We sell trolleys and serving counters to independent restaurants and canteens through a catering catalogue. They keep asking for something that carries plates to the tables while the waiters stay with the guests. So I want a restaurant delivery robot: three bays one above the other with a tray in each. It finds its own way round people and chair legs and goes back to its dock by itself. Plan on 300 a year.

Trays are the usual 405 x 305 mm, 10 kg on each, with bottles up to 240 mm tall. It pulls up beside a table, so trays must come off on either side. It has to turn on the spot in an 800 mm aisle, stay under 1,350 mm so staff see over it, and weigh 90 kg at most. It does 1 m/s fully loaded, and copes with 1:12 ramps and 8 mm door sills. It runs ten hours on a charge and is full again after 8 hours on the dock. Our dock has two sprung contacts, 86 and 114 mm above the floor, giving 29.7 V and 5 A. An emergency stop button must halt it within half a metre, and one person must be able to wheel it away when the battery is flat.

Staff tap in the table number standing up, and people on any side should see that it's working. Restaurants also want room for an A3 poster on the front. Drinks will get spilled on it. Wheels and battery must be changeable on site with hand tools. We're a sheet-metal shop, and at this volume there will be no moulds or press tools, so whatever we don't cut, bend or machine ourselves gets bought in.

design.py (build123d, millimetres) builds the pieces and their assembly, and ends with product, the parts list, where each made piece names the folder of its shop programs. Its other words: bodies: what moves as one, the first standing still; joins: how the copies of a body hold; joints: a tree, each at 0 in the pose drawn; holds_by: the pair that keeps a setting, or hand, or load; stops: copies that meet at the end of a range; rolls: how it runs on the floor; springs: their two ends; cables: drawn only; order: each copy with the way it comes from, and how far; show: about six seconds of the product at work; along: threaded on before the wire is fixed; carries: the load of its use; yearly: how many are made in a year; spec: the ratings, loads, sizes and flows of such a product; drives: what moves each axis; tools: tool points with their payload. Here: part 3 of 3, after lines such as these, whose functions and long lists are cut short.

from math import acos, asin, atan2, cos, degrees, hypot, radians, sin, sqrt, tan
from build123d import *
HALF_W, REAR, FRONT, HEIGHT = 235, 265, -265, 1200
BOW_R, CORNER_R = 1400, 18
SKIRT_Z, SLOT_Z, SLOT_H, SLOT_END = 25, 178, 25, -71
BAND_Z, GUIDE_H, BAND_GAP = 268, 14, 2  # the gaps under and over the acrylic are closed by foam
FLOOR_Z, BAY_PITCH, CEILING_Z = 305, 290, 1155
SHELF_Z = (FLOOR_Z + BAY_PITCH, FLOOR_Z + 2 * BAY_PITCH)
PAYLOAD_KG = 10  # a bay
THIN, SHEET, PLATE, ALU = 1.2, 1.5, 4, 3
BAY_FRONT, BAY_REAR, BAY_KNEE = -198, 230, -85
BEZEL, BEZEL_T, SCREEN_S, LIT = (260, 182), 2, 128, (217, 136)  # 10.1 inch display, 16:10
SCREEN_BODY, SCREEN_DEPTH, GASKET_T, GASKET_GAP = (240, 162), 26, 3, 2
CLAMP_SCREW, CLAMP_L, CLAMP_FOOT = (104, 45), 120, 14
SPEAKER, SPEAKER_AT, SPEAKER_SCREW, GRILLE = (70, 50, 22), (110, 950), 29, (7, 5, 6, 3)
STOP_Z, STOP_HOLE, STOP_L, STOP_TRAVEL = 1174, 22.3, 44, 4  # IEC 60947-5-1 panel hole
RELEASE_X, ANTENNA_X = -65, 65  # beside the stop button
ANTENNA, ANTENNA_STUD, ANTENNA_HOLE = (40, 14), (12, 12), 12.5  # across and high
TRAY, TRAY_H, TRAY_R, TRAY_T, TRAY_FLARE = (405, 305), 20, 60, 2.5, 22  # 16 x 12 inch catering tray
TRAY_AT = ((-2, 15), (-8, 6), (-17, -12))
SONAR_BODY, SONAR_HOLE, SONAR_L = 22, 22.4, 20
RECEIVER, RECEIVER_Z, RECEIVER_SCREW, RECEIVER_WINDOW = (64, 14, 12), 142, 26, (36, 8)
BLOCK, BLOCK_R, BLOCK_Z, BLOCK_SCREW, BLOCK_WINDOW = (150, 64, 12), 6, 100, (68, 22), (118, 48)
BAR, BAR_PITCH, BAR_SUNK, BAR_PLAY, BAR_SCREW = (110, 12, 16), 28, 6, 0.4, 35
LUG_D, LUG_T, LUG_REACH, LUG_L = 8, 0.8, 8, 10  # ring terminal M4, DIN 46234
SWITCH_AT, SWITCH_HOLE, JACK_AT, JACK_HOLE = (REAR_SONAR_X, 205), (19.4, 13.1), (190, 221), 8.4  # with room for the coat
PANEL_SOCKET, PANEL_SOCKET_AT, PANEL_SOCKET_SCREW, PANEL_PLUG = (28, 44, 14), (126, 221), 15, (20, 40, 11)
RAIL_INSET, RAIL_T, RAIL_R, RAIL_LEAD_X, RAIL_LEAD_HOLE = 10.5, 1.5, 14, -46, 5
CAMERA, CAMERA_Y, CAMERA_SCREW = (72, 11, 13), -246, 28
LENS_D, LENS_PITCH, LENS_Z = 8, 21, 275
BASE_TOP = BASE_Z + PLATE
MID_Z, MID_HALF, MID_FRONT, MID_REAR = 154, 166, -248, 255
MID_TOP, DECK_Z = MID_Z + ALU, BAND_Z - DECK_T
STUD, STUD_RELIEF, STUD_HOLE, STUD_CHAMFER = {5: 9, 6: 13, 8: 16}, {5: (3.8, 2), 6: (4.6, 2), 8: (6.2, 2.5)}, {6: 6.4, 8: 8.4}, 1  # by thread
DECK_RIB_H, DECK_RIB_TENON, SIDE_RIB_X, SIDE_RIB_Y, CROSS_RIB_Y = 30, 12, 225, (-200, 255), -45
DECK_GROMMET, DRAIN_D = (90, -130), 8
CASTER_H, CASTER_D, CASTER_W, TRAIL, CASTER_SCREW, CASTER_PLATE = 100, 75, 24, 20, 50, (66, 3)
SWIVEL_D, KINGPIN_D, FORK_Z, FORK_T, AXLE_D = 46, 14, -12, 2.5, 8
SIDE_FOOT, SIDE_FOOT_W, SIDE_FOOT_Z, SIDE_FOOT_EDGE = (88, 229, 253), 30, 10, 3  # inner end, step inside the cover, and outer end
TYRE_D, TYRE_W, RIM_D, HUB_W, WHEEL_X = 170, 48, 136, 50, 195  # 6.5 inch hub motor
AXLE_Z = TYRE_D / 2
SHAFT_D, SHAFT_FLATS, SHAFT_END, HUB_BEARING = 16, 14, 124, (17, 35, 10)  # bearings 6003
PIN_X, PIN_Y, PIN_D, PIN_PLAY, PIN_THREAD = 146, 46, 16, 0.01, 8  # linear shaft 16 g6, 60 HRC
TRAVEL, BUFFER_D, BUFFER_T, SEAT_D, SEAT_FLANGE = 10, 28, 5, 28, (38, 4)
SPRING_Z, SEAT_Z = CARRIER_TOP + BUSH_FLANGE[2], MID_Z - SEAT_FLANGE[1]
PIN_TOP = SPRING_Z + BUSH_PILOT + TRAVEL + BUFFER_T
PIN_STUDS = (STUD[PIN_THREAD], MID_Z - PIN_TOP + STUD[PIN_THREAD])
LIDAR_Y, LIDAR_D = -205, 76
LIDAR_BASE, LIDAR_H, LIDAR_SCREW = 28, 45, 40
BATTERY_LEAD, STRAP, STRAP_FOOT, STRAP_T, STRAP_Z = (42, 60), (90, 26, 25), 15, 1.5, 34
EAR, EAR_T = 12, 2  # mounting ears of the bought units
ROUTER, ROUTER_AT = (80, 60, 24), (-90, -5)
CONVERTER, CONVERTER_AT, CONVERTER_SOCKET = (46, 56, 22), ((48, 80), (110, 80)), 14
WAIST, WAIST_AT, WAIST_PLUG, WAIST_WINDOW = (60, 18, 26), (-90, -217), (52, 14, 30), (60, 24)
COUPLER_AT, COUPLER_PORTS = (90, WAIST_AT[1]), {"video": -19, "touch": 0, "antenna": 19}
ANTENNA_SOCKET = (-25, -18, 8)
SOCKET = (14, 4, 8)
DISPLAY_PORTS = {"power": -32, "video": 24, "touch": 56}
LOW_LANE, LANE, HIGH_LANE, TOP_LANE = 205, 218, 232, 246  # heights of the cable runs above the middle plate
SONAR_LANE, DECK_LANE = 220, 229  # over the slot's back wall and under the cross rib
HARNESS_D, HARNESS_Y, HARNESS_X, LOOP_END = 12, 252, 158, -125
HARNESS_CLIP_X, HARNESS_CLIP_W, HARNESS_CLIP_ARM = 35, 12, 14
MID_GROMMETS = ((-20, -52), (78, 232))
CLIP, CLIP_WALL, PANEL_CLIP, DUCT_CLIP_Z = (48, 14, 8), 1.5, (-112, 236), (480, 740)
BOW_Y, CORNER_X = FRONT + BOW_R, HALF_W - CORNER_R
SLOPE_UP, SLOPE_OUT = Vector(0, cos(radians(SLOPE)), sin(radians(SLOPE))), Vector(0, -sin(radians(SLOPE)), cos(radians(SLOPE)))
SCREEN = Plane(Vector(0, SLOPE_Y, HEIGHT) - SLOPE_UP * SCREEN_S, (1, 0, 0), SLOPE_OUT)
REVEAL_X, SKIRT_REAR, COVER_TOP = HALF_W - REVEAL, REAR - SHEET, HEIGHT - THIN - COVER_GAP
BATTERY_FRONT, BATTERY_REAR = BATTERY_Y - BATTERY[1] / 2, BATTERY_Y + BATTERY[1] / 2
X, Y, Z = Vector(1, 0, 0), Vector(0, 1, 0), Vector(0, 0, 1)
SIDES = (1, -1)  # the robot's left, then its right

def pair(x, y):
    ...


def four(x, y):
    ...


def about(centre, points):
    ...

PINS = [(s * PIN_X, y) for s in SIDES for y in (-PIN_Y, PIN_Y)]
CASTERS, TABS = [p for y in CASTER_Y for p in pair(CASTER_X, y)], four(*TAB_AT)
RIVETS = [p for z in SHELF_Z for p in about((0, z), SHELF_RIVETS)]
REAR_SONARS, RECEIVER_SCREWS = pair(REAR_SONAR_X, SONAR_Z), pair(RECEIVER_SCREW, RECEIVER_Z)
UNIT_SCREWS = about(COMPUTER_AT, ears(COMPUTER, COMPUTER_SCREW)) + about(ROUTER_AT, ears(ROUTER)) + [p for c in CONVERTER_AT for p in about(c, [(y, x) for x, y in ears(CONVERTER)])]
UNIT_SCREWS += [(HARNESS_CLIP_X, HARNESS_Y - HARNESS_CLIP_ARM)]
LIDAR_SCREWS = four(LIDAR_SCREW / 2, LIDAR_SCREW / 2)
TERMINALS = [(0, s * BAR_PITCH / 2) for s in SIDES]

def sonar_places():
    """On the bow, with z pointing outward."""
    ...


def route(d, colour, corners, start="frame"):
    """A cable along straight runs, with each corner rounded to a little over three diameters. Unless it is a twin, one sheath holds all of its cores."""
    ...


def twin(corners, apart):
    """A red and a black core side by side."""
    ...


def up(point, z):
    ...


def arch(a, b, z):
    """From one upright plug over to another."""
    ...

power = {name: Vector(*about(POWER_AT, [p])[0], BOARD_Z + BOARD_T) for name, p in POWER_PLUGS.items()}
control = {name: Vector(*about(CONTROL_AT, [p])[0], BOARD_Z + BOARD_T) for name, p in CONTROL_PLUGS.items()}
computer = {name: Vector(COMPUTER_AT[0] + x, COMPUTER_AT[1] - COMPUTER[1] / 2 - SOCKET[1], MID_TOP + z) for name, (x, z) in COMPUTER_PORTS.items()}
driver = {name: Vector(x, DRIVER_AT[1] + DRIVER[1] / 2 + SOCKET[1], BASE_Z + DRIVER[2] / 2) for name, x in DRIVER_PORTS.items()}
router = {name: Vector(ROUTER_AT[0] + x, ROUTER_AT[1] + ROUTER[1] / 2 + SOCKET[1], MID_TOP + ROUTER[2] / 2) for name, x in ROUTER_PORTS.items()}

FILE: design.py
logic_in, logic_out, main_in, main_out = (Vector(x, y + s * CONVERTER_SOCKET, MID_TOP + CONVERTER[2] + SOCKET[1]) for x, y in CONVERTER_AT for s in SIDES)
front_hole, rear_hole = (Vector(*p) for p in MID_GROMMETS)
waist_in, waist_out = Vector(WAIST_AT[0], WAIST_AT[1] + WAIST[1] / 2, BAND_Z + WAIST[2] / 2), Vector(*WAIST_AT, BAND_Z + WAIST[2] + WAIST_PLUG[2])
in_clip = CLIP_WALL + CLIP[2] / 2
lugs = [Vector(LUG_REACH, SKIRT_REAR - BAR_SUNK - LUG_L, BLOCK_Z + y) for _, y in TERMINALS]
antenna_lead = Vector(*about(ROUTER_AT, [ANTENNA_SOCKET[:2]])[0], MID_TOP + ROUTER[2] + ANTENNA_SOCKET[2])
battery_lead = Vector(BATTERY_LEAD[0], BATTERY_REAR + SOCKET[1], BASE_TOP + BATTERY_LEAD[1])
coupler_in = {name: Vector(COUPLER_AT[0] + x, COUPLER_AT[1] + WAIST[1] / 2 + SOCKET[1], BAND_Z + WAIST[2] / 2) for name, x in COUPLER_PORTS.items()}
coupler_out = {name: Vector(COUPLER_AT[0] + x, COUPLER_AT[1], BAND_Z + WAIST[2] + SOCKET[1]) for name, x in COUPLER_PORTS.items()}
display = {name: SCREEN.from_local_coords((x, -SCREEN_BODY[1] / 2, GASKET_GAP - SCREEN_DEPTH / 2)) for name, x in DISPLAY_PORTS.items()}
switch_lead, jack_lead, receiver_lead = Vector(SWITCH_AT[0], REAR - 17.1, SWITCH_AT[1]), Vector(JACK_AT[0], REAR - 13, JACK_AT[1]), Vector(0, SKIRT_REAR - RECEIVER[2], RECEIVER_Z)
left_sonar, right_sonar = (Vector(x, REAR - SONAR_L, z) for x, z in REAR_SONARS)
left_hole, right_hole = (Vector(*p) for p in pair(*DECK_GROMMET))
panel_socket = Vector(PANEL_SOCKET_AT[0], SKIRT_REAR - PANEL_SOCKET[2] / 2, PANEL_SOCKET_AT[1])
led_lead = Vector(RAIL_LEAD_X, BOW_Y - sqrt((BOW_R - RAIL_INSET) ** 2 - RAIL_LEAD_X ** 2), LENS_Z)


def rising(hole, x, y, *heights):
    """Points one above the other in a grommet, so far off its middle."""
    return [hole + Vector(x, y, z) for z in heights]


def over(plug, z):
    return [up(tuple(plug), z), plug]


def beside_socket(start):
    """From a unit on the rear panel's left, round into the panel's socket."""
    x, y = panel_socket.X + 7, SKIRT_REAR - PANEL_SOCKET[2] - 17
    return [start, (start.X, y, start.Z), (x, y, start.Z), (x, SKIRT_REAR - PANEL_SOCKET[2], start.Z)]


def under_socket(start, x):
    """From the foot of the rear panel, and up its inside behind the middle plate."""
    end = panel_socket + Vector(x, 3, -PANEL_SOCKET[1] / 2)
    return [start, (start.X, start.Y - 11, start.Z), (BLOCK[0] / 2 - 9, start.Y - 11, start.Z), (BLOCK[0] / 2 + 15, end.Y, start.Z), up(tuple(end), start.Z), end]

def over_socket(start):
    """From the right ultrasonic head through the clip, and along the top of the rear panel."""
    end, y = panel_socket + Z * PANEL_SOCKET[1] / 2, SKIRT_REAR - in_clip
    return [start, start - Y * 11, (start.X + 22, start.Y - 11, start.Z), (start.X + 22, y, start.Z), (PANEL_CLIP[0] + 20, y, start.Z), (-50, y, TOP_LANE + 9), *over(end, TOP_LANE + 9)]


def in_harness(clock, plug):
    """One of the six leads from the rear panel's plug to the boards. Their loop lies behind the computer, and lets the panel come 350 mm away before it is unplugged."""
    start, low = panel_socket - X * (PANEL_SOCKET[0] / 2 + PANEL_PLUG[0]), MID_TOP + EAR_T + HARNESS_D / 2
    middle = [Vector(p) for p in (start, start - X * 40, (0, HARNESS_Y - 6, start.Z), (LOOP_END, HARNESS_Y - 6, start.Z), (LOOP_END, HARNESS_Y, low), (HARNESS_CLIP_X + 15, HARNESS_Y, low),
                                  (HARNESS_CLIP_X + 55, HARNESS_Y, low + 15), (HARNESS_X, HARNESS_Y, low + 15), (HARNESS_X, 215, LOW_LANE), (HARNESS_X, plug.Y, LOW_LANE))]
    ways, aside = [(b - a).normalized() for a, b in zip(middle, middle[1:])], (Z * (HARNESS_D / 2 - 2.2)).rotate(Axis.X, 60 * clock)
    corners = [start + aside]
    for corner, a, b in zip(middle[1:], ways, ways[1:]):
        mitre = aside - a * (aside.dot(b) / (1 + a.dot(b)))
        corners.append(corner + mitre)
        aside = mitre - b * mitre.dot(b)
    return [*corners, middle[-1] + aside, *over(plug, LOW_LANE + aside.Z)]


def to_driver(name, x, y, z):
    """Down through the front grommet from that height."""
    return [*rising(front_hole, x, y, z, driver[name].Z), driver[name] + Y * 25, driver[name]]


def through_deck(x, spot, end):
    """Forward under the cross rib, up through a grommet of the deck, and on to a socket at the front."""
    return [(x, CROSS_RIB_Y + 15, DECK_LANE), (x, SLOT_END - 10, DECK_LANE), up(tuple(spot), DECK_LANE), up(tuple(spot), end.Z), end + Y * 35, end]


def from_computer(name, z):
    """Out of its socket, and up to that height."""
    return [computer[name], *over(computer[name] - Y * 24, z)[::-1]]


def up_the_duct(start):
    """From the waist through two clips on the front liner."""
    y = BAY_FRONT - THIN - in_clip
    return [start, start + Z * 40, (start.X, y, DUCT_CLIP_Z[0] - 50), (start.X, y, DUCT_CLIP_Z[1] + 30)]


def to_display(start, name):
    below = display[name] - SLOPE_UP * 25
    return [*up_the_duct(start), up(tuple(below), 900), below, display[name]]


def from_sonar(k):
    place, plug = sonar_places()[k], control[f"sonar {k + 1}"]
    back = place.origin - place.z_dir * SONAR_L
    return [back, back - place.z_dir * 15, (back.X, back.Y + 55, SONAR_LANE), (plug.X, SLOT_END - 10 - 8 * k, SONAR_LANE), *over(plug, SONAR_LANE)]


def from_motor(side, port):
    shaft, lane = Vector(side * SHAFT_END, 0, AXLE_Z), side * (SHAFT_END - 32)
    return [shaft, (lane, 0, AXLE_Z), (lane, -55, AXLE_Z), port + Y * 25, port]


def to_speaker(side, x):
    speaker = Vector(side * SPEAKER_AT[0], BAY_FRONT - THIN - SPEAKER[2] / 2, SPEAKER_AT[1] - SPEAKER[1] / 2)
    return [*up_the_duct(waist_out + X * x), speaker - Z * 50, speaker]


def to_rear_cover(start, side, outward, x, depth):
    """Past the screen and back under the roof, to a unit whose plug is reached with the head liner off."""
    duct, turn = side * (SCREEN_BODY[0] / 2 + 40 + outward), 140 + 2 * outward
    slope = [SCREEN.from_local_coords((duct, s, -24)) for s in (-SCREEN_BODY[1] / 2 - 14, SCREEN_S - 14)]
    return [*up_the_duct(start), (duct, slope[0].Y, 860), *slope, (duct, turn, STOP_Z), (x, turn, STOP_Z), (x, REAR - depth, STOP_Z)]


# Rails: the battery gives 25.6 V, 40 A at its peak.
#   Drive rail, 25.6 V, 16 A, and 32 A for seconds: 30 A fuse, shunt and 40 A motor relay on the power board, XT60 and 2 x 4 mm2 to the servo driver.
#     The microcontroller reads this rail back. It charges the driver's capacitors through 10 ohm and a small relay before it closes the motor relay,
#     and it does not start if the rail stayed live while the relay was off.
#   Logic rail, 25.6 V, 4 A at most: 5 A fuse and main switch, to both converters, and through a 0.3 A resettable fuse to the stop loop and the relay coils.
#   12 V, 2 A of 6, from the main converter: computer and control board; from there to router and screen, each through a 1.1 A resettable fuse.
#   5 V, 1.8 A of 3, from the logic converter: control board, ultrasonic heads, dock receiver, speaker amplifier and LED strip, whose sealed tail is one two-core lead.
#   Charge, 29.7 V: 5 A from the contact bars or 3 A from the socket, each through its own diodes, then a 7.5 A fuse. Off the dock the bars are dead.
# Each hub motor (8 A, 16 A peak), its encoder and Hall sensors: one hybrid cable to its channel of the driver, which takes its orders over CAN, and brakes and holds electrically.
# Rest brake: when the motor relay drops, its rest contact loads the drive rail, which the coasting motors feed through the driver's diodes, with 0.82 ohm: 10 A and 1.6 m/s2 at 1 m/s.
#   Within 2 seconds, whatever the braking current, a relay bridges the resistor, and the robot can only creep on a ramp. The release button's break contact lies in this path, through the waist connector, with 2 x 1.5 mm2:
#   while it is held the robot wheels freely, also when it is stopped, switched off or flat.
# Computer: USB from the lidar with its motor, the depth camera and the touch panel; HDMI to the screen; RS232 and line audio to the control board; LAN to the router.
# Control board: RS485 from the six ultrasonic heads and the dock receiver, with a fail-safe receiver and a TVS array at each row of plugs; gyro and accelerometer on the board. Antenna: coaxial lead through the waist coupler to the router.
# Rear panel: main switch, charge socket, contact bars, dock receiver and two ultrasonic heads share one 18-way plug; from there their leads run as one harness.
# Stop button: two break contacts, through the waist connector. One opens the driver's own stop input, which brakes without the microcontroller or CAN;
#   the other carries the motor relay's coil, which drops half a second later. After a stop the microcontroller closes it again only on a command from the screen.
# Plugs of different rails differ in family or in ways, so that none fits another's socket.
# Each cable ends in its keyed plug; it is drawn to the socket or to the board under it, without the plug
cables = [
    route(7, "red", [battery_lead, battery_lead + Y * 26, *rising(rear_hole, 0, 0, battery_lead.Z + 25, HIGH_LANE), *over(power["battery"], HIGH_LANE)]),
    route(7, "red", [*over(power["drive"], LANE + 3)[::-1], (-10, 60, LANE + 3), *to_driver("power", 3, 3, LANE + 3)]),
    route(5, "green", [*over(control["driver"], LOW_LANE)[::-1], *to_driver("signals", -3, -6, LOW_LANE)]),
    route(7, "black", from_motor(1, driver["left"]), "left carrier"),
    route(7, "black", from_motor(-1, driver["right"]), "right carrier"),
    route(4, "red", arch(power["to 5 V"], logic_in, LOW_LANE)),
    route(4, "red", arch(power["to 12 V"], main_in, LOW_LANE)),
    route(4, "orange", arch(logic_out, control["5 V"], LOW_LANE)),
    route(4, "yellow", arch(main_out + X * 3, control["12 V"], LOW_LANE)),
    route(4, "yellow", [*over(main_out - X * 3, TOP_LANE + 9)[::-1], *over(computer["power"] - Y * 32, TOP_LANE + 9), computer["power"]]),
    route(5, "grey", arch(power["link"], control["link"], LANE)),
    *[route(d, colour, beside_socket(start)) for d, colour, start in ((4, "red", switch_lead), (4, "red", jack_lead), (3, "black", left_sonar))],
    *[route(3, colour, under_socket(start, x)) for colour, start, x in (("red", lugs[0], 0), ("black", lugs[1], 8), ("grey", receiver_lead, -8))],
    route(3, "black", over_socket(right_sonar)),
    *[route(3, "red", in_harness(clock, power[name])) for clock, name in ((2, "switch"), (3, "dock"), (4, "jack"))],
    *[route(3, "black", in_harness(clock, control[name])) for clock, name in ((1, "sonar 6"), (0, "receiver"), (5, "sonar 5"))],
    route(5, "blue", [router["lan"], router["lan"] + Y * 20, computer["lan"] - Y * 20, computer["lan"]]),
    route(3, "yellow", [*over(control["router"], LOW_LANE - 12)[::-1], *over(router["power"] + Y * 24, LOW_LANE - 12), router["power"]]),
    route(4, "grey", [*from_computer("serial", LANE - 4), *over(control["serial"], LANE - 4)]),
    route(3, "black", [*from_computer("audio", LOW_LANE + 3), *over(control["audio"], LOW_LANE + 3)]),
    route(4, "black", [(0, LIDAR_Y + LIDAR_D / 2, MID_TOP + 7), (0, -140, MID_TOP + 7), (-80, -100, MID_TOP + 7), *over(Vector(-80, -52, MID_TOP + 7), LOW_LANE)[::-1],
                       *over(computer["lidar"] - Y * 30, LOW_LANE + 5), computer["lidar"]]),
    *[route(3, "black", from_sonar(k)) for k in range(4)],
    route(6, "orange", [*over(power["release"], TOP_LANE)[::-1], (-70, 20, TOP_LANE), *through_deck(-80, right_hole + Vector(-6, 5), waist_in - X * 12)]),
    route(6, "grey", [*over(control["waist"], TOP_LANE)[::-1], (-60, 0, TOP_LANE), *through_deck(-68, right_hole + Vector(-1, 2), waist_in + X * 4)]),
    route(3, "white", [*over(control["light"], TOP_LANE - 8)[::-1], (-50, -5, TOP_LANE - 8), *through_deck(-57, right_hole + Vector(3, -1), led_lead)]),
    route(4, "black", [*from_computer("camera", DECK_LANE), *through_deck(-40, right_hole + Vector(6, -2.5), Vector(0, CAMERA_Y + CAMERA[1] / 2 + SOCKET[1], LENS_Z))]),
    route(6, "black", [*from_computer("video", DECK_LANE), *through_deck(-20, left_hole + Vector(-5, -2), coupler_in["video"])]),
    route(4, "black", [*from_computer("touch", DECK_LANE), *through_deck(-8, left_hole + Vector(3, 0), coupler_in["touch"])]),
    route(3, "grey", [*over(antenna_lead, TOP_LANE + 9)[::-1], (6, 0, TOP_LANE + 9), *through_deck(6, left_hole + Vector(6, 5), coupler_in["antenna"])]),
    route(6, "black", to_display(coupler_out["video"], "video")),
    route(4, "black", to_display(coupler_out["touch"], "touch")),
    route(4, "red", to_display(waist_out + X * 7, "power")),
    *twin(to_speaker(1, 17), Y),
    *twin(to_speaker(-1, -2), Y),
    route(4, "yellow", to_rear_cover(waist_out - X * 10, -1, 0, 0, STOP_L)),
    route(6, "orange", to_rear_cover(waist_out - X * 19, -1, 12, RELEASE_X, STOP_L)),
    route(3, "grey", to_rear_cover(coupler_out["antenna"], 1, 0, ANTENNA_X, ANTENNA_STUD[1])),
]


# ---------------------------------------------------------------- product
WHITE, PALE, METALLIC, BLACK = "#f1f2f0 paint", "#c4c5ca paint", "#777674 paint", "black paint"
HUB = "6.5 inch brushless servo hub motor 24 V 170 W, 8 N m, 4096-line encoder, IP65"
CASTER = "swivel plate castor 75 mm, 50 kg"
LIDAR = "360 degree lidar 5 V 2 W with brushless scan motor"
DISPLAY = "10.1 inch touch display 12 V 6 W"
STOP = "emergency stop switch 22 mm, latching, 2 break contacts, 24 V 5 A"
RELEASE = "push button switch 22 mm, spring return, break contact, 24 V 20 A"
WAIST_CONNECTOR = "keyed 10-way connector 13 A with latch"
PANEL_CONNECTOR = "keyed 18-way connector 9 A with latch"
CATERING_TRAY = "non-slip catering tray 405 x 305"


def made(material, finish, *names, **words):
    return {name: {"folder": name.lower().replace(" ", "_"), "material": material, "finish": finish, **words} for name in names}


def standard(size, *names, finish="zinc steel"):
    return {name: {"bought": size, "finish": finish} for name in names}


def unit(bought, material, finish, grams, threads=()):
    return {"bought": bought, "material": material, "finish": finish, "grams": grams, **({"threads": list(threads)} if threads else {})}


def female(d, pitch, points, z0, z1):
    return [{"male": False, "d": d, "pitch": pitch, "from": [x, y, z0], "to": [x, y, z1]} for x, y in points]


def some(name, first, last=None):
    """Copies first to last; with one number, that many from the first."""
    return [f"{name}-{k}" for k in (range(first, last + 1) if last else range(1, first + 1))]


def put(copies, way=None, travel=None):
    step = {"put": [copies] if isinstance(copies, str) else copies}
    return step if way is None else {**step, "from": list(way), "travel": travel}


def group(name, steps, way, travel):
    return [{"group": name, "steps": steps}, put(f"@{name}", way, travel)]


def joined(copies, other, how):
    return [[copy, other, how] for copy in copies]


def hub_parts(k):
    return [f"Hub stator-{k}", f"Hub encoder-{k}"], [f"Hub rotor-{k}", f"Hub magnets-{k}", f"Tyre-{k}", *some("Hub bearing", 2 * k - 1, 2 * k)]


def carrier_steps(k):
    return [put(f"Wheel carrier-{k}"), put(some("Guide bush", 2 * k - 1, 2 * k), Z, 60), put(some("Bush screw", 8 * k - 7, 8 * k), Z, 30)]


def wheel_steps(k):
    return [put(sum(hub_parts(k), []), -Z, 180), put(f"Shaft cap-{k}", -Z, 80), put(some("Cap screw", 4 * k - 3, 4 * k), -Z, 80)]


def nutted(name, k, nuts, way):
    """A piece with its clinch nuts."""
    return [put(f"{name}-{k}"), put(nuts, way, 10)]


def frame_steps(name, nuts):
    return [put(name), put(some("Head nut", nuts, nuts + 1), Z, 6), put(f"Head nut-{nuts + 2}", SLOPE_OUT, 6)]


HANDS = (("left", 1, 1), ("right", 2, -1))
CORNERS = list(zip(range(1, 5), ("front left", "front right", "rear left", "rear right"), CASTERS))
FRAMES = ["Left frame-1", "Right frame-1"]
GUIDES = ["Front guide-1", *some("Corner guide", 2), *some("Side guide", 2), *some("Rear side guide", 2), "Rear guide-1"]

product = {
    "name": "Restaurant delivery robot with three tray bays",
    "yearly": 300,
    "pieces": {
        **made("mild steel S235", BLACK, "Base plate", "Caster bracket", "Battery lid"),
        **made("mild steel S235", WHITE, "Deck", "Side rib", "Cross rib", "Front rail", "Rear rail"),
        **made("mild steel S235", METALLIC, "Cover tab"),
        **made("aluminium 5052-H32", "aluminium", "Middle plate", "Driver hatch", "Lidar plate"),
        **made("aluminium 6061-T6", "aluminium", "Wheel carrier", "Shaft cap"),
        **made("hardened shaft steel", "steel", "Guide pin", threads=[
            {"male": True, "d": PIN_THREAD, "pitch": 1.25, "from": [0, 0, z + s * STUD_RELIEF[PIN_THREAD][1]], "to": [0, 0, z + s * long]} for z, s, long in zip((0, PIN_TOP - BASE_TOP), (-1, 1), PIN_STUDS)]),
        **made("aluminium 6061-T6", "aluminium", "Spring seat", threads=female(PIN_THREAD, 1.25, [(0, 0)], PIN_TOP - SEAT_Z, SEAT_FLANGE[1])),
        **made("spring steel", "blackened steel", "Spring"),
        **made("acetal (POM)", "black plastic", "Contact block", "Side foot"),
        **made("brass C360", "nickel", "Contact bar"),
        **made("free-cutting steel 11SMnPb30", "zinc steel", "Post", "Plate spacer", "Floor sleeve"),
        **made("galvanised steel DX51D", "zinc steel", "Battery box"),
        **made("steel DC01", "zinc steel", "Screen clamp"),
        **made("steel DC01", METALLIC, "Base cover", "Sensor band", "Slot floor", "Slot roof", "Rear panel"),
        **made("steel DC01", WHITE, "Cabinet floor", "Left frame", "Right frame", "Roof", "Rear liner", "Front liner", "Head liner", "Shelf", "Shelf stiffener", "Rear cover", "Cover rib"),
        **made("steel DC01", PALE, "Front skin"),
        **made("aluminium 5052-H32", BLACK, "Panel backing"),
        **made("acrylic", "#dadbe2 plastic", "Advertising panel"),
        **made("acrylic", "#a8e4ff plastic", "Front guide", "Corner guide", "Side guide", "Rear side guide", "Rear guide"),
        **made("foam", "black rubber", "Screen gasket"),
        **made("foam", "white rubber", "Band gasket"),
        **made("FR4", "green", "Power board", "Control board"),
        "Hub stator": unit(HUB, "steel", "steel", 1500),
        "Hub encoder": unit(HUB, "FR4", "green plastic", 20),
        "Hub rotor": unit(HUB, "aluminium", "aluminium", 1300),
        "Hub magnets": unit(HUB, "steel", "nickel", 300),
        "Hub bearing": unit(HUB, "steel", "steel", 40),
        "Tyre": unit(HUB, "rubber", "black rubber", 550),
        "Caster plate": unit(CASTER, "steel", "zinc steel", 190),
        "Caster fork": unit(CASTER, "steel", "zinc steel", 120),
        "Caster wheel": unit(CASTER, "TPU", "dark grey rubber", 110),
        "Guide bush": unit("flanged linear ball bushing LMKP16LUU, greased and sealed", "steel", "steel", 195),
        "Stop buffer": unit("rubber buffer ring 16 x 28 x 5", "rubber", "black rubber", 3),
        "Battery": unit("LiFePO4 battery 25.6 V 20 Ah with protection board, thermistor and pull strap", "PVC", "#1e6fd0 plastic", 5000),
        "Battery pad": unit("self-adhesive EPDM foam pad 100 x 24 x 5", "foam", "black rubber", 2),
        "Motor driver": unit("two-channel brushless servo driver 24 V, 15 A and 30 A peak a channel, CAN, with stop input", "aluminium", "black paint", 450),
        "Computer": unit("fanless computer 12 V 15 W with HDMI, USB, RS232 and line out", "aluminium", "dark grey paint", 950),
        "Router": unit("wireless router 12 V 3 W", "aluminium", "black paint", 180),
        "Main converter": unit("DC converter 24 V to 12 V 6 A", "aluminium", "aluminium", 130),
        "Logic converter": unit("DC converter 24 V to 5 V 3 A", "aluminium", "aluminium", 110),
        "Lidar base": unit(LIDAR, "ABS", "#34343a plastic", 120, female(3, 0.5, LIDAR_SCREWS, 0, 9)),
        "Lidar head": unit(LIDAR, "ABS", "#24242a plastic", 70),
        "Lidar seal": unit("rubber grommet 75 x 80 for 1.5 mm sheet", "rubber", "black rubber", 5),
        "Dock receiver": unit("infrared dock receiver 5 V 0.1 W, RS485", "ABS", "#1c1418 plastic", 12, female(3, 0.5, pair(RECEIVER_SCREW, 0), -8, 0)),
        "Ultrasonic head": unit("sealed snap-in ultrasonic sensor 5 V 0.1 W, RS485", "PA6", "#1c2738 plastic", 14),
        "Depth camera": unit("USB stereo depth camera module 5 V 2 W", "aluminium", "#1f4f8a plastic", 25, female(3, 0.5, pair(CAMERA_SCREW, 0), 0, 6)),
        "LED strip": unit("sealed self-adhesive blue COB LED strip 5 V 5.6 W, 10 wide, 1850 long", "silicone", "#bfeaff plastic", 45),
        "Rim seal": unit("self-adhesive EPDM foam tape 3 x 3", "foam", "grey rubber", 3),
        "Display": unit(DISPLAY, "aluminium", "black plastic", 780, female(4, 0.7, four(*CLAMP_SCREW), -SCREEN_DEPTH, 9 - SCREEN_DEPTH)),
        "Display seal": unit(DISPLAY, "rubber", "black rubber", 3),
        "Display glass": unit(DISPLAY, "glass", "#b4d6fa plastic", 140),
        "Speaker": unit("boxed speaker 8 ohm 3 W", "ABS", "black plastic", 60, female(3, 0.5, pair(SPEAKER_SCREW, 0), 0, 9)),
        "Stop switch": unit(STOP, "PA6", "yellow plastic", 35, [{"male": True, "d": 22, "pitch": 1, "from": [0, 0, 0], "to": [0, 0, -12]}]),
        "Stop mushroom": unit(STOP, "PA6", "red plastic", 12),
        "Release switch": unit(RELEASE, "PA6", "black plastic", 35, [{"male": True, "d": 22, "pitch": 1, "from": [0, 0, 0], "to": [0, 0, -12]}]),
        "Release button": unit(RELEASE, "PA6", "blue plastic", 5),
        **dict.fromkeys(("Stop nut", "Release nut"), unit("panel nut M22 x 1", "brass", "nickel", 8, female(22, 1, [(0, 0)], 0, 5))),
        "Panel socket": unit(PANEL_CONNECTOR, "PA6", "black plastic", 20, female(3, 0.5, [(0, s * PANEL_SOCKET_SCREW) for s in SIDES], -8, 0)),
        "Panel plug": unit(PANEL_CONNECTOR, "PA6", "white plastic", 10),
        "Harness clip": unit("P-clip 12 mm for M4", "PA6", "black plastic", 2),
        "Waist socket": unit(WAIST_CONNECTOR, "PA6", "black plastic", 35),
        "Waist plug": unit(WAIST_CONNECTOR, "PA6", "white plastic", 20),
        "Waist coupler": unit("shielded HDMI, USB and SMA coupler", "ABS", "black plastic", 35),
        "Plate grommet": unit("rubber grommet 22 x 28 for 3 mm sheet", "rubber", "black rubber", 3),
        "Cable clip": unit("self-adhesive flat cable clip 48 x 8", "PA6", "white plastic", 3),
        "Cable lug": unit("angled ring terminal M4 for 1.5 mm2", "copper", "nickel", 1),
        "Antenna": unit("screw-mount 2.4 and 5 GHz puck antenna for metal panels", "ABS", "white plastic", 30, [{"male": True, "d": ANTENNA_STUD[0], "pitch": 1, "from": [0, 0, 0], "to": [0, 0, -ANTENNA_STUD[1]]}]),
        "Antenna nut": unit("panel nut M12 x 1", "brass", "nickel", 4, female(ANTENNA_STUD[0], 1, [(0, 0)], 0, 4)),
        "Tray": unit(CATERING_TRAY, "melamine", "#b0ac94 plastic", 380),
        "Tray lining": unit(CATERING_TRAY, "rubber", "#26242c rubber", 150),
        **standard("SWITCH rocker", "Main switch", finish="black plastic"),
        **standard("JACK 5.5x2.1", "Charge socket", finish="nickel"),
        **standard("ISO4035 M8x1", "Socket nut"),
        **standard("ISO7040 M8", "Pin nut", "Post nut"),
        **standard("ISO7040 M6", "Spacer nut"),
        **standard("ISO4762 M8x20", "Post screw"),
        **standard("ISO4762 M6x16", "Spacer screw"),
        **standard("ISO4762 M6x12", "Caster screw"),
        **standard("ISO4762 M6x8", "Wall screw"),
        **standard("ISO4762 M5x25", "Cap screw", "Foot screw"),
        **standard("ISO4762 M4x10", "Bush screw"),
        **standard("ISO7380 M5x10", "Tab screw", "Floor screw"),
        **standard("ISO7380 M4x12", "Block screw", "Bar screw"),
        **standard("ISO7380 M4x8", "Hatch screw", "Driver screw", "Lid screw", "Plate screw", "Unit screw", "Clamp screw"),
        **standard("ISO7380 M4x6", "Box screw", "Panel screw", "Terminal screw", "Waist screw", "Head screw", "Skin screw"),
        **standard("ISO7380 M3x10", "Lidar screw"),
        **standard("ISO7380 M3x8", "Camera screw", "Speaker screw", "Receiver screw", "Socket screw"),
        **standard("ISO7380 M3x6", "Board screw"),
        **standard("CLINCH M4", "Driver nut", "Plate nut", "Unit nut", "Panel nut", "Head nut", "Skin nut", "Lid nut"),
        **standard("CLINCH M5", "Tab nut", "Deck nut"),
        **standard("CLINCH M6", "Caster nut", "Rib nut"),
        **standard("STANDOFF M3x10", "Standoff"),
        **standard("RIVET 4x2.4", "Shelf rivet", finish=WHITE),
    },
    "bodies": {
        "frame": ["Base plate-1"],
        **{f"{hand} carrier": [f"Wheel carrier-{k}", f"Shaft cap-{k}", *some("Guide bush", 2 * k - 1, 2 * k), *some("Bush screw", 8 * k - 7, 8 * k), *some("Cap screw", 4 * k - 3, 4 * k), *hub_parts(k)[0]] for hand, k, _ in HANDS},
        **{f"{hand} wheel": hub_parts(k)[1] for hand, k, _ in HANDS},
        **{f"{name} fork": [f"Caster fork-{k}"] for k, name, _ in CORNERS},
        **{f"{name} caster": [f"Caster wheel-{k}"] for k, name, _ in CORNERS},
        "lidar": ["Lidar head-1"],
        "stop button": ["Stop mushroom-1"],
        "release button": ["Release button-1"],
    },
    "joins": [
        # MIG fillets on the chassis; spot welds on stiffeners and ribs; TIG seams on the base cover and round the roof.
        # Inside the cabinet only stitch welds from the hidden side and plug welds at the tenons; seam sealer closes the bays' joints before the coat. The gaps are drawn open
        *joined(some("Caster bracket", 4), "Base plate-1", "weld"),
        # Ribs and rails are stitch welded to the deck; seam sealer closes the foot of the rails before the coat
        *joined([*some("Side rib", 2), "Cross rib-1", "Front rail-1", "Rear rail-1"], "Deck-1", "weld"),
        *joined(some("Side rib", 2), "Cross rib-1", "weld"),
        *joined(["Sensor band-1", "Slot floor-1", "Slot roof-1", *some("Cover tab", 4)], "Base cover-1", "weld"),
        *joined(["Sensor band-1", "Slot floor-1"], "Slot roof-1", "weld"),
        *[join for other in ("Cabinet floor-1", "Front liner-1", "Roof-1") for join in joined(FRAMES, other, "weld")],
        *joined(["Cabinet floor-1", "Roof-1"], "Rear liner-1", "weld"),
        ["Cabinet floor-1", "Front liner-1", "weld"],
        *[[f"Shelf stiffener-{k}", f"Shelf-{k}", "weld"] for k in (1, 2)],
        *joined(some("Cover rib", 2), "Rear cover-1", "weld"),
        *joined(some("Unit nut", len(UNIT_SCREWS)) + some("Plate nut", 4) + some("Standoff", 8), "Middle plate-1", "press"),
        *[[f"Caster nut-{k}", f"Caster bracket-{(k + 3) // 4}", "press"] for k in range(1, 17)],
        *[[f"Tab nut-{k}", f"Cover tab-{k}", "press"] for k in range(1, 5)],
        *joined(some("Driver nut", 4), "Driver hatch-1", "press"),
        *joined(some("Deck nut", 6), "Deck-1", "press"),
        *joined(some("Panel nut", 6), "Base cover-1", "press"),
        *joined(some("Head nut", 3), "Left frame-1", "press"),
        *joined(some("Head nut", 4, 6), "Right frame-1", "press"),
        *joined(some("Rib nut", 4), "Cover rib-1", "press"),
        *joined(some("Rib nut", 5, 8), "Cover rib-2", "press"),
        *joined(some("Skin nut", 6), "Front skin-1", "press"),
        *joined(some("Lid nut", 2), "Battery box-1", "press"),
        *joined(some("Ultrasonic head", 4), "Sensor band-1", "snap"),
        *joined(some("Ultrasonic head", 5, 6), "Rear panel-1", "snap"),
        ["Main switch-1", "Rear panel-1", "snap"],  # by its own spring wings, which are not drawn
        # Adhesive film on all of these, and clear silicone between the guides and round the lens barrels; their thickness is not drawn
        *joined(["Front skin-1", "Advertising panel-1"], "Panel backing-1", "glue"),
        *joined([*GUIDES, "Rim seal-1"], "Deck-1", "glue"),
        *joined(GUIDES, "Band gasket-1", "glue"),
        *joined(["Front rail-1", "Rear rail-1"], "LED strip-1", "glue"),
        ["Cable clip-1", "Rear panel-1", "glue"],
        *joined(some("Cable clip", 2, 5), "Front liner-1", "glue"),
        ["Battery pad-1", "Battery box-1", "glue"],
        ["Battery pad-2", "Battery lid-1", "glue"],
        *joined(some("Stop buffer", 4), "Base plate-1", "glue"),
        *[[f"Stop buffer-{k + 4}", f"Spring seat-{k}", "glue"] for k in range(1, 5)],
        ["Screen gasket-1", "Roof-1", "glue"],
        *[[f"Tray-{k}", level_, "rests"] for k, level_ in enumerate(("Cabinet floor-1", "Shelf-1", "Shelf-2"), 1)],
    ],
    "joints": [
        # The lower half of the suspension's range is droop: the tyre reaches down into a hollow of the floor
        *[{"name": f"{hand} suspension", "type": "slide", "on": "frame", "moves": f"{hand} carrier", "at": [s * PIN_X, -PIN_Y, AXLE_Z], "axis": [0, 0, 1], "range": [-TRAVEL, TRAVEL]} for hand, _, s in HANDS],
        *[{"name": f"{hand} wheel", "type": "hinge", "on": f"{hand} carrier", "moves": f"{hand} wheel", "at": [s * WHEEL_X, 0, AXLE_Z], "axis": [1, 0, 0]} for hand, _, s in HANDS],
        *[{"name": f"{name} swivel", "type": "hinge", "on": "frame", "moves": f"{name} fork", "at": [x, y, CASTER_H + FORK_Z], "axis": [0, 0, 1]} for _, name, (x, y) in CORNERS],
        *[{"name": f"{name} caster", "type": "hinge", "on": f"{name} fork", "moves": f"{name} caster", "at": [x, y + TRAIL, CASTER_D / 2], "axis": [1, 0, 0]} for _, name, (x, y) in CORNERS],
        {"name": "lidar", "type": "hinge", "on": "frame", "moves": "lidar", "at": [0, LIDAR_Y, MID_Z + LIDAR_BASE], "axis": [0, 0, 1]},
        {"name": "stop button", "type": "slide", "on": "frame", "moves": "stop button", "at": [0, REAR, STOP_Z], "axis": [0, -1, 0], "range": [0, STOP_TRAVEL], "holds_by": ["Stop switch-1", "Stop mushroom-1"]},
        {"name": "release button", "type": "slide", "on": "frame", "moves": "release button", "at": [RELEASE_X, REAR, STOP_Z], "axis": [0, -1, 0], "range": [0, STOP_TRAVEL], "holds_by": "hand"},
    ],
    "stops": [stop for hand, k, _ in HANDS for stop in (
        {"joint": f"{hand} suspension", "at": -TRAVEL, "between": [f"Guide bush-{2 * k}", f"Stop buffer-{2 * k}"]},
        {"joint": f"{hand} suspension", "at": TRAVEL, "between": [f"Guide bush-{2 * k}", f"Stop buffer-{2 * k + 4}"]})],
    "springs": [{"copy": f"Spring-{k}", "from": [f"{'left' if x > 0 else 'right'} carrier", [x, y, SPRING_Z]], "to": ["frame", [x, y, SEAT_Z]]} for k, (x, y) in enumerate(PINS, 1)],
    "rolls": {"along": [0, -1, 0], "wheels": [[f"{hand} wheel", f"Tyre-{k}"] for hand, k, _ in HANDS] + [[f"{name} caster", f"Caster wheel-{k}"] for k, name, _ in CORNERS]},
    # The hubs give 200 rpm. The controller holds the robot to 1 m/s (112 rpm) forward, 0.3 m/s in reverse and 0.5 m/s2; a quick stop is ramped at 1.5 m/s2 forward and 1 m/s2 in reverse
    "drives": [
        *[{"joint": f"{hand} wheel", "by": [f"Hub stator-{k}", f"Hub rotor-{k}"], "rated": 8, "peak": 16, "speed": 1200} for hand, k, _ in HANDS],
        {"joint": "lidar", "by": ["Lidar base-1", "Lidar head-1"], "rated": 0.01, "peak": 0.02, "speed": 3600},
    ],
    "tools": [{"on": f"Tray-{k}", "at": [x, y, z + TRAY_T], "payload_kg": PAYLOAD_KG} for k, ((x, y), z) in enumerate(zip(TRAY_AT, (FLOOR_Z, *SHELF_Z)), 1)],
    "carries": [{"on": [copy], "newtons": 10 * PAYLOAD_KG} for copy in ("Cabinet floor-1", "Shelf-1", "Shelf-2")],
    "cables": cables,
    # Welded groups are coated, with their threads masked, before anything else goes on. Every screw gets medium thread locker, save those in or beside plastics, which get a nylon patch.
    # Cap screws are tightened crosswise to 2.5 N m, pin and post nuts to 10 N m. The chassis is built on an open trestle, so that both of its faces are reached without turning it.
    "order": [
        put("Base plate-1"),
        *[step for k in range(1, 5) for step in group(f"bracket {k}", nutted("Caster bracket", k, some("Caster nut", 4 * k - 3, 4 * k), Z), Z, 60)],
        put(some("Guide pin", 4) + some("Post", 4) + some("Plate spacer", 4), Z, 140),
        put(some("Stop buffer", 4), Z, 140),
        *group("left carrier", carrier_steps(1), Z, 130),
        *group("right carrier", carrier_steps(2), Z, 130),
        put(some("Pin nut", 4) + some("Post nut", 4) + some("Spacer nut", 4), -Z, 20),  # the pins float in their holes, and the carriers set their spacing
        put([f"Caster {part}-{k}" for k in range(1, 5) for part in ("plate", "fork", "wheel")], -Z, 110),
        put(some("Caster screw", 16), -Z, 80),
        put(some("Spring", 4), Z, 80),
        # Each seat starts on its thread with the spring all but free, and is turned down by hand against 60 N
        *[step for k in range(1, 5) for step in group(f"seat {k}", [put(f"Spring seat-{k}"), put(f"Stop buffer-{k + 4}", -Z, 10)], Z, 70)],
        *group("battery box", [*nutted("Battery box", 1, some("Lid nut", 2), -Y), put("Battery pad-1", -Z, 120)], Z, 130),
        put(some("Box screw", 4), Z, 120),
        *group("electronics", [
            put("Middle plate-1"),
            put(some("Unit nut", len(UNIT_SCREWS)) + some("Standoff", 8), -Z, 15),
            put(some("Plate nut", 4) + some("Plate grommet", 2), Z, 10),
            put(["Computer-1", "Router-1", "Main converter-1", "Logic converter-1", "Power board-1", "Control board-1", "Harness clip-1"], Z, 40),
            put(some("Unit screw", len(UNIT_SCREWS)) + some("Board screw", 8), Z, 60),
        ], Z, 130),
        put(some("Pin nut", 5, 8) + some("Spacer screw", 4), Z, 30),
        *group("base cover", [
            put("Base cover-1"),
            put(some("Panel nut", 6), -Y, 10),
            put("Slot floor-1", -Z, 200),
            put("Slot roof-1", Z, 80),
            put("Sensor band-1", -Y, 50),
            *[step for k in range(1, 5) for step in group(f"tab {k}", nutted("Cover tab", k, f"Tab nut-{k}", Z), -Z, 50)],
            *[put(f"Ultrasonic head-{k}", place.z_dir, 30) for k, place in enumerate(sonar_places(), 1)],
            {"put": ["Lidar seal-1"], "path": [[0, 0, 10], [0, -120, 0]]},
        ], Z, 260),
        put(some("Tab screw", 4), -Z, 20),
        put(some("Side foot", 4), -Z, 40),
        put(some("Foot screw", 8), -Z, 40),
        *group("deck", [
            put("Deck-1"),
            *group("ribs", [put("Cross rib-1"), put("Side rib-1", X, 10), put("Side rib-2", -X, 10)], -Z, 40),
            put(["Front rail-1", "Rear rail-1"], Z, 20),
            put(some("Deck nut", 6), -Z, 40),
            put(["LED strip-1", *some("Plate grommet", 3, 4)], Z, 20),
            put(GUIDES, Z, 30),
            put("Rim seal-1", -Z, 40),
            {"put": ["Depth camera-1"], "path": [[0, 15, 0], [0, 0, 30]]},
            put(some("Camera screw", 2), -Z, 15),
            put(["Band gasket-1", "Waist socket-1", "Waist coupler-1"], Z, 20),
            put(some("Waist screw", 4), Z, 30),
        ], Z, 50),
        put(some("Post screw", 4) + some("Floor sleeve", 6), Z, 30),
        # Wheels, lidar and driver go in from below and the battery from the rear, as they do in service
        *wheel_steps(1),
        *wheel_steps(2),
        {"group": "lidar unit", "steps": [put("Lidar plate-1"), put(["Lidar base-1", "Lidar head-1"], Z, 20), put(some("Lidar screw", 4), -Z, 15)]},
        {"put": ["@lidar unit"], "path": [[0, 0, -60], [0, 35, 0], [0, 0, -130]]},
        put(some("Plate screw", 4), -Z, 150),
        *group("driver unit", [*nutted("Driver hatch", 1, some("Driver nut", 4), -Z), put("Motor driver-1", Z, 20), put(some("Driver screw", 4), Z, 40)], -Z, 70),
        put(some("Hatch screw", 4), -Z, 20),
        put("Battery-1", Y, 310),
        *group("battery lid", [put("Battery lid-1"), put("Battery pad-2", -Y, 10)], Y, 80),
        put(some("Lid screw", 2), Y, 80),
        *group("rear panel", [
            put("Rear panel-1"),
            put(["Main switch-1", "Charge socket-1", *some("Ultrasonic head", 5, 6)], Y, 25),
            put(["Contact block-1", "Socket nut-1", "Dock receiver-1", "Panel socket-1", "Cable clip-1"], -Y, 20),
            put("Panel plug-1", -X, 15),
            put(some("Block screw", 4) + some("Receiver screw", 2) + some("Socket screw", 2) + some("Contact bar", 2), Y, 20),
            put(some("Bar screw", 4) + some("Cable lug", 2), -Y, 20),
            put(some("Terminal screw", 2), -Y, 20),
        ], Y, 40),
        put(some("Panel screw", 6), Y, 15),
        *group("cabinet", [
            put("Cabinet floor-1"),
            *group("bays", [
                put("Rear liner-1"),
                *[step for k in (1, 2) for step in group(f"shelf {k}", [put(f"Shelf-{k}"), put(f"Shelf stiffener-{k}", -Z, 20)], -Y, 40)],
                put(some("Shelf rivet", len(RIVETS)), Y, 20),
                put("Front liner-1", -Y, 40),
                put(some("Shelf rivet", len(RIVETS) + 1, 2 * len(RIVETS)), -Y, 20),
            ], Z, 20),
            *group("left frame", frame_steps("Left frame-1", 1), X, 60),
            *group("right frame", frame_steps("Right frame-1", 4), -X, 60),
            put("Roof-1", Z, 220),
            put(some("Cable clip", 2, 5), -Y, 70),
            put("Screen gasket-1", SLOPE_OUT, 10),
            put(["Display-1", "Display seal-1", "Display glass-1"], SLOPE_OUT, 40),
            {"put": some("Screen clamp", 2), "path": [list(-SLOPE_OUT * 90), [-480, 0, 0]]},
            {"put": some("Clamp screw", 4), "path": [list(-SLOPE_OUT * 60), [-480, 0, 0]]},
            put(some("Speaker", 2), -Y, 80),
            put(some("Speaker screw", 4), Y, 15),
            {"put": ["Head liner-1"], "path": [[0, 0, -15], [-500, 0, 0]]},
            put([f"Head screw-{k}" for k in (1, 2, 4, 5)], -Z, 15),
            put(["Head screw-3", "Head screw-6"], -SLOPE_OUT, 15),
            *group("rear cover", [
                put("Rear cover-1"),
                *[step for k in (1, 2) for step in group(f"rib {k}", [put(f"Cover rib-{k}"), put(some("Rib nut", 4 * k - 3, 4 * k), Y, 40)], -Y, 40)],
                put(["Stop switch-1", "Stop mushroom-1", "Release switch-1", "Release button-1", "Antenna-1"], Y, 50),
                put(["Stop nut-1", "Release nut-1", "Antenna nut-1"], -Y, 50),
            ], Y, 60),
            put(some("Wall screw", 8), -Y, 20),
        ], Z, 60),
        put(some("Floor screw", 6), Z, 55),
        put("Waist plug-1", Z, 30),
        *group("front skin", [*nutted("Front skin", 1, some("Skin nut", 6), -Y), {"put": ["Panel backing-1"], "path": [[0, 20, 0], [0, 0, -700]]}, put("Advertising panel-1", -Y, 20)], -Y, 80),
        put(some("Skin screw", 6), Y, 15),
        *[{"put": [f"Tray-{k}", f"Tray lining-{k}"], "path": [[0, 0, 10], [-480, 0, 0]]} for k in (1, 2, 3)],
    ],
    "show": [
        {"light": True, "move": {"lidar": 360}, "seconds": 0.4, "steady": True},
        {"move": {"roll": 600, "lidar": 2340}, "seconds": 2.2},
        {"move": {"left suspension": TRAVEL, "right suspension": TRAVEL, "lidar": 2610}, "seconds": 0.3},
        {"move": {"left suspension": 0, "right suspension": 0, "lidar": 2880}, "seconds": 0.3},
        {"move": {**{f"{name} swivel": 180 for _, name, _ in CORNERS}, "lidar": 3420}, "seconds": 0.6},
        {"move": {"roll": 0, "lidar": 5760}, "seconds": 2.6},
    ],
    "spec": {"size": [2 * SIDE_FOOT[2], None, HEIGHT], "grams": 81000, "volts": 25.6, "watts": 50, "run_hours": 10},
}
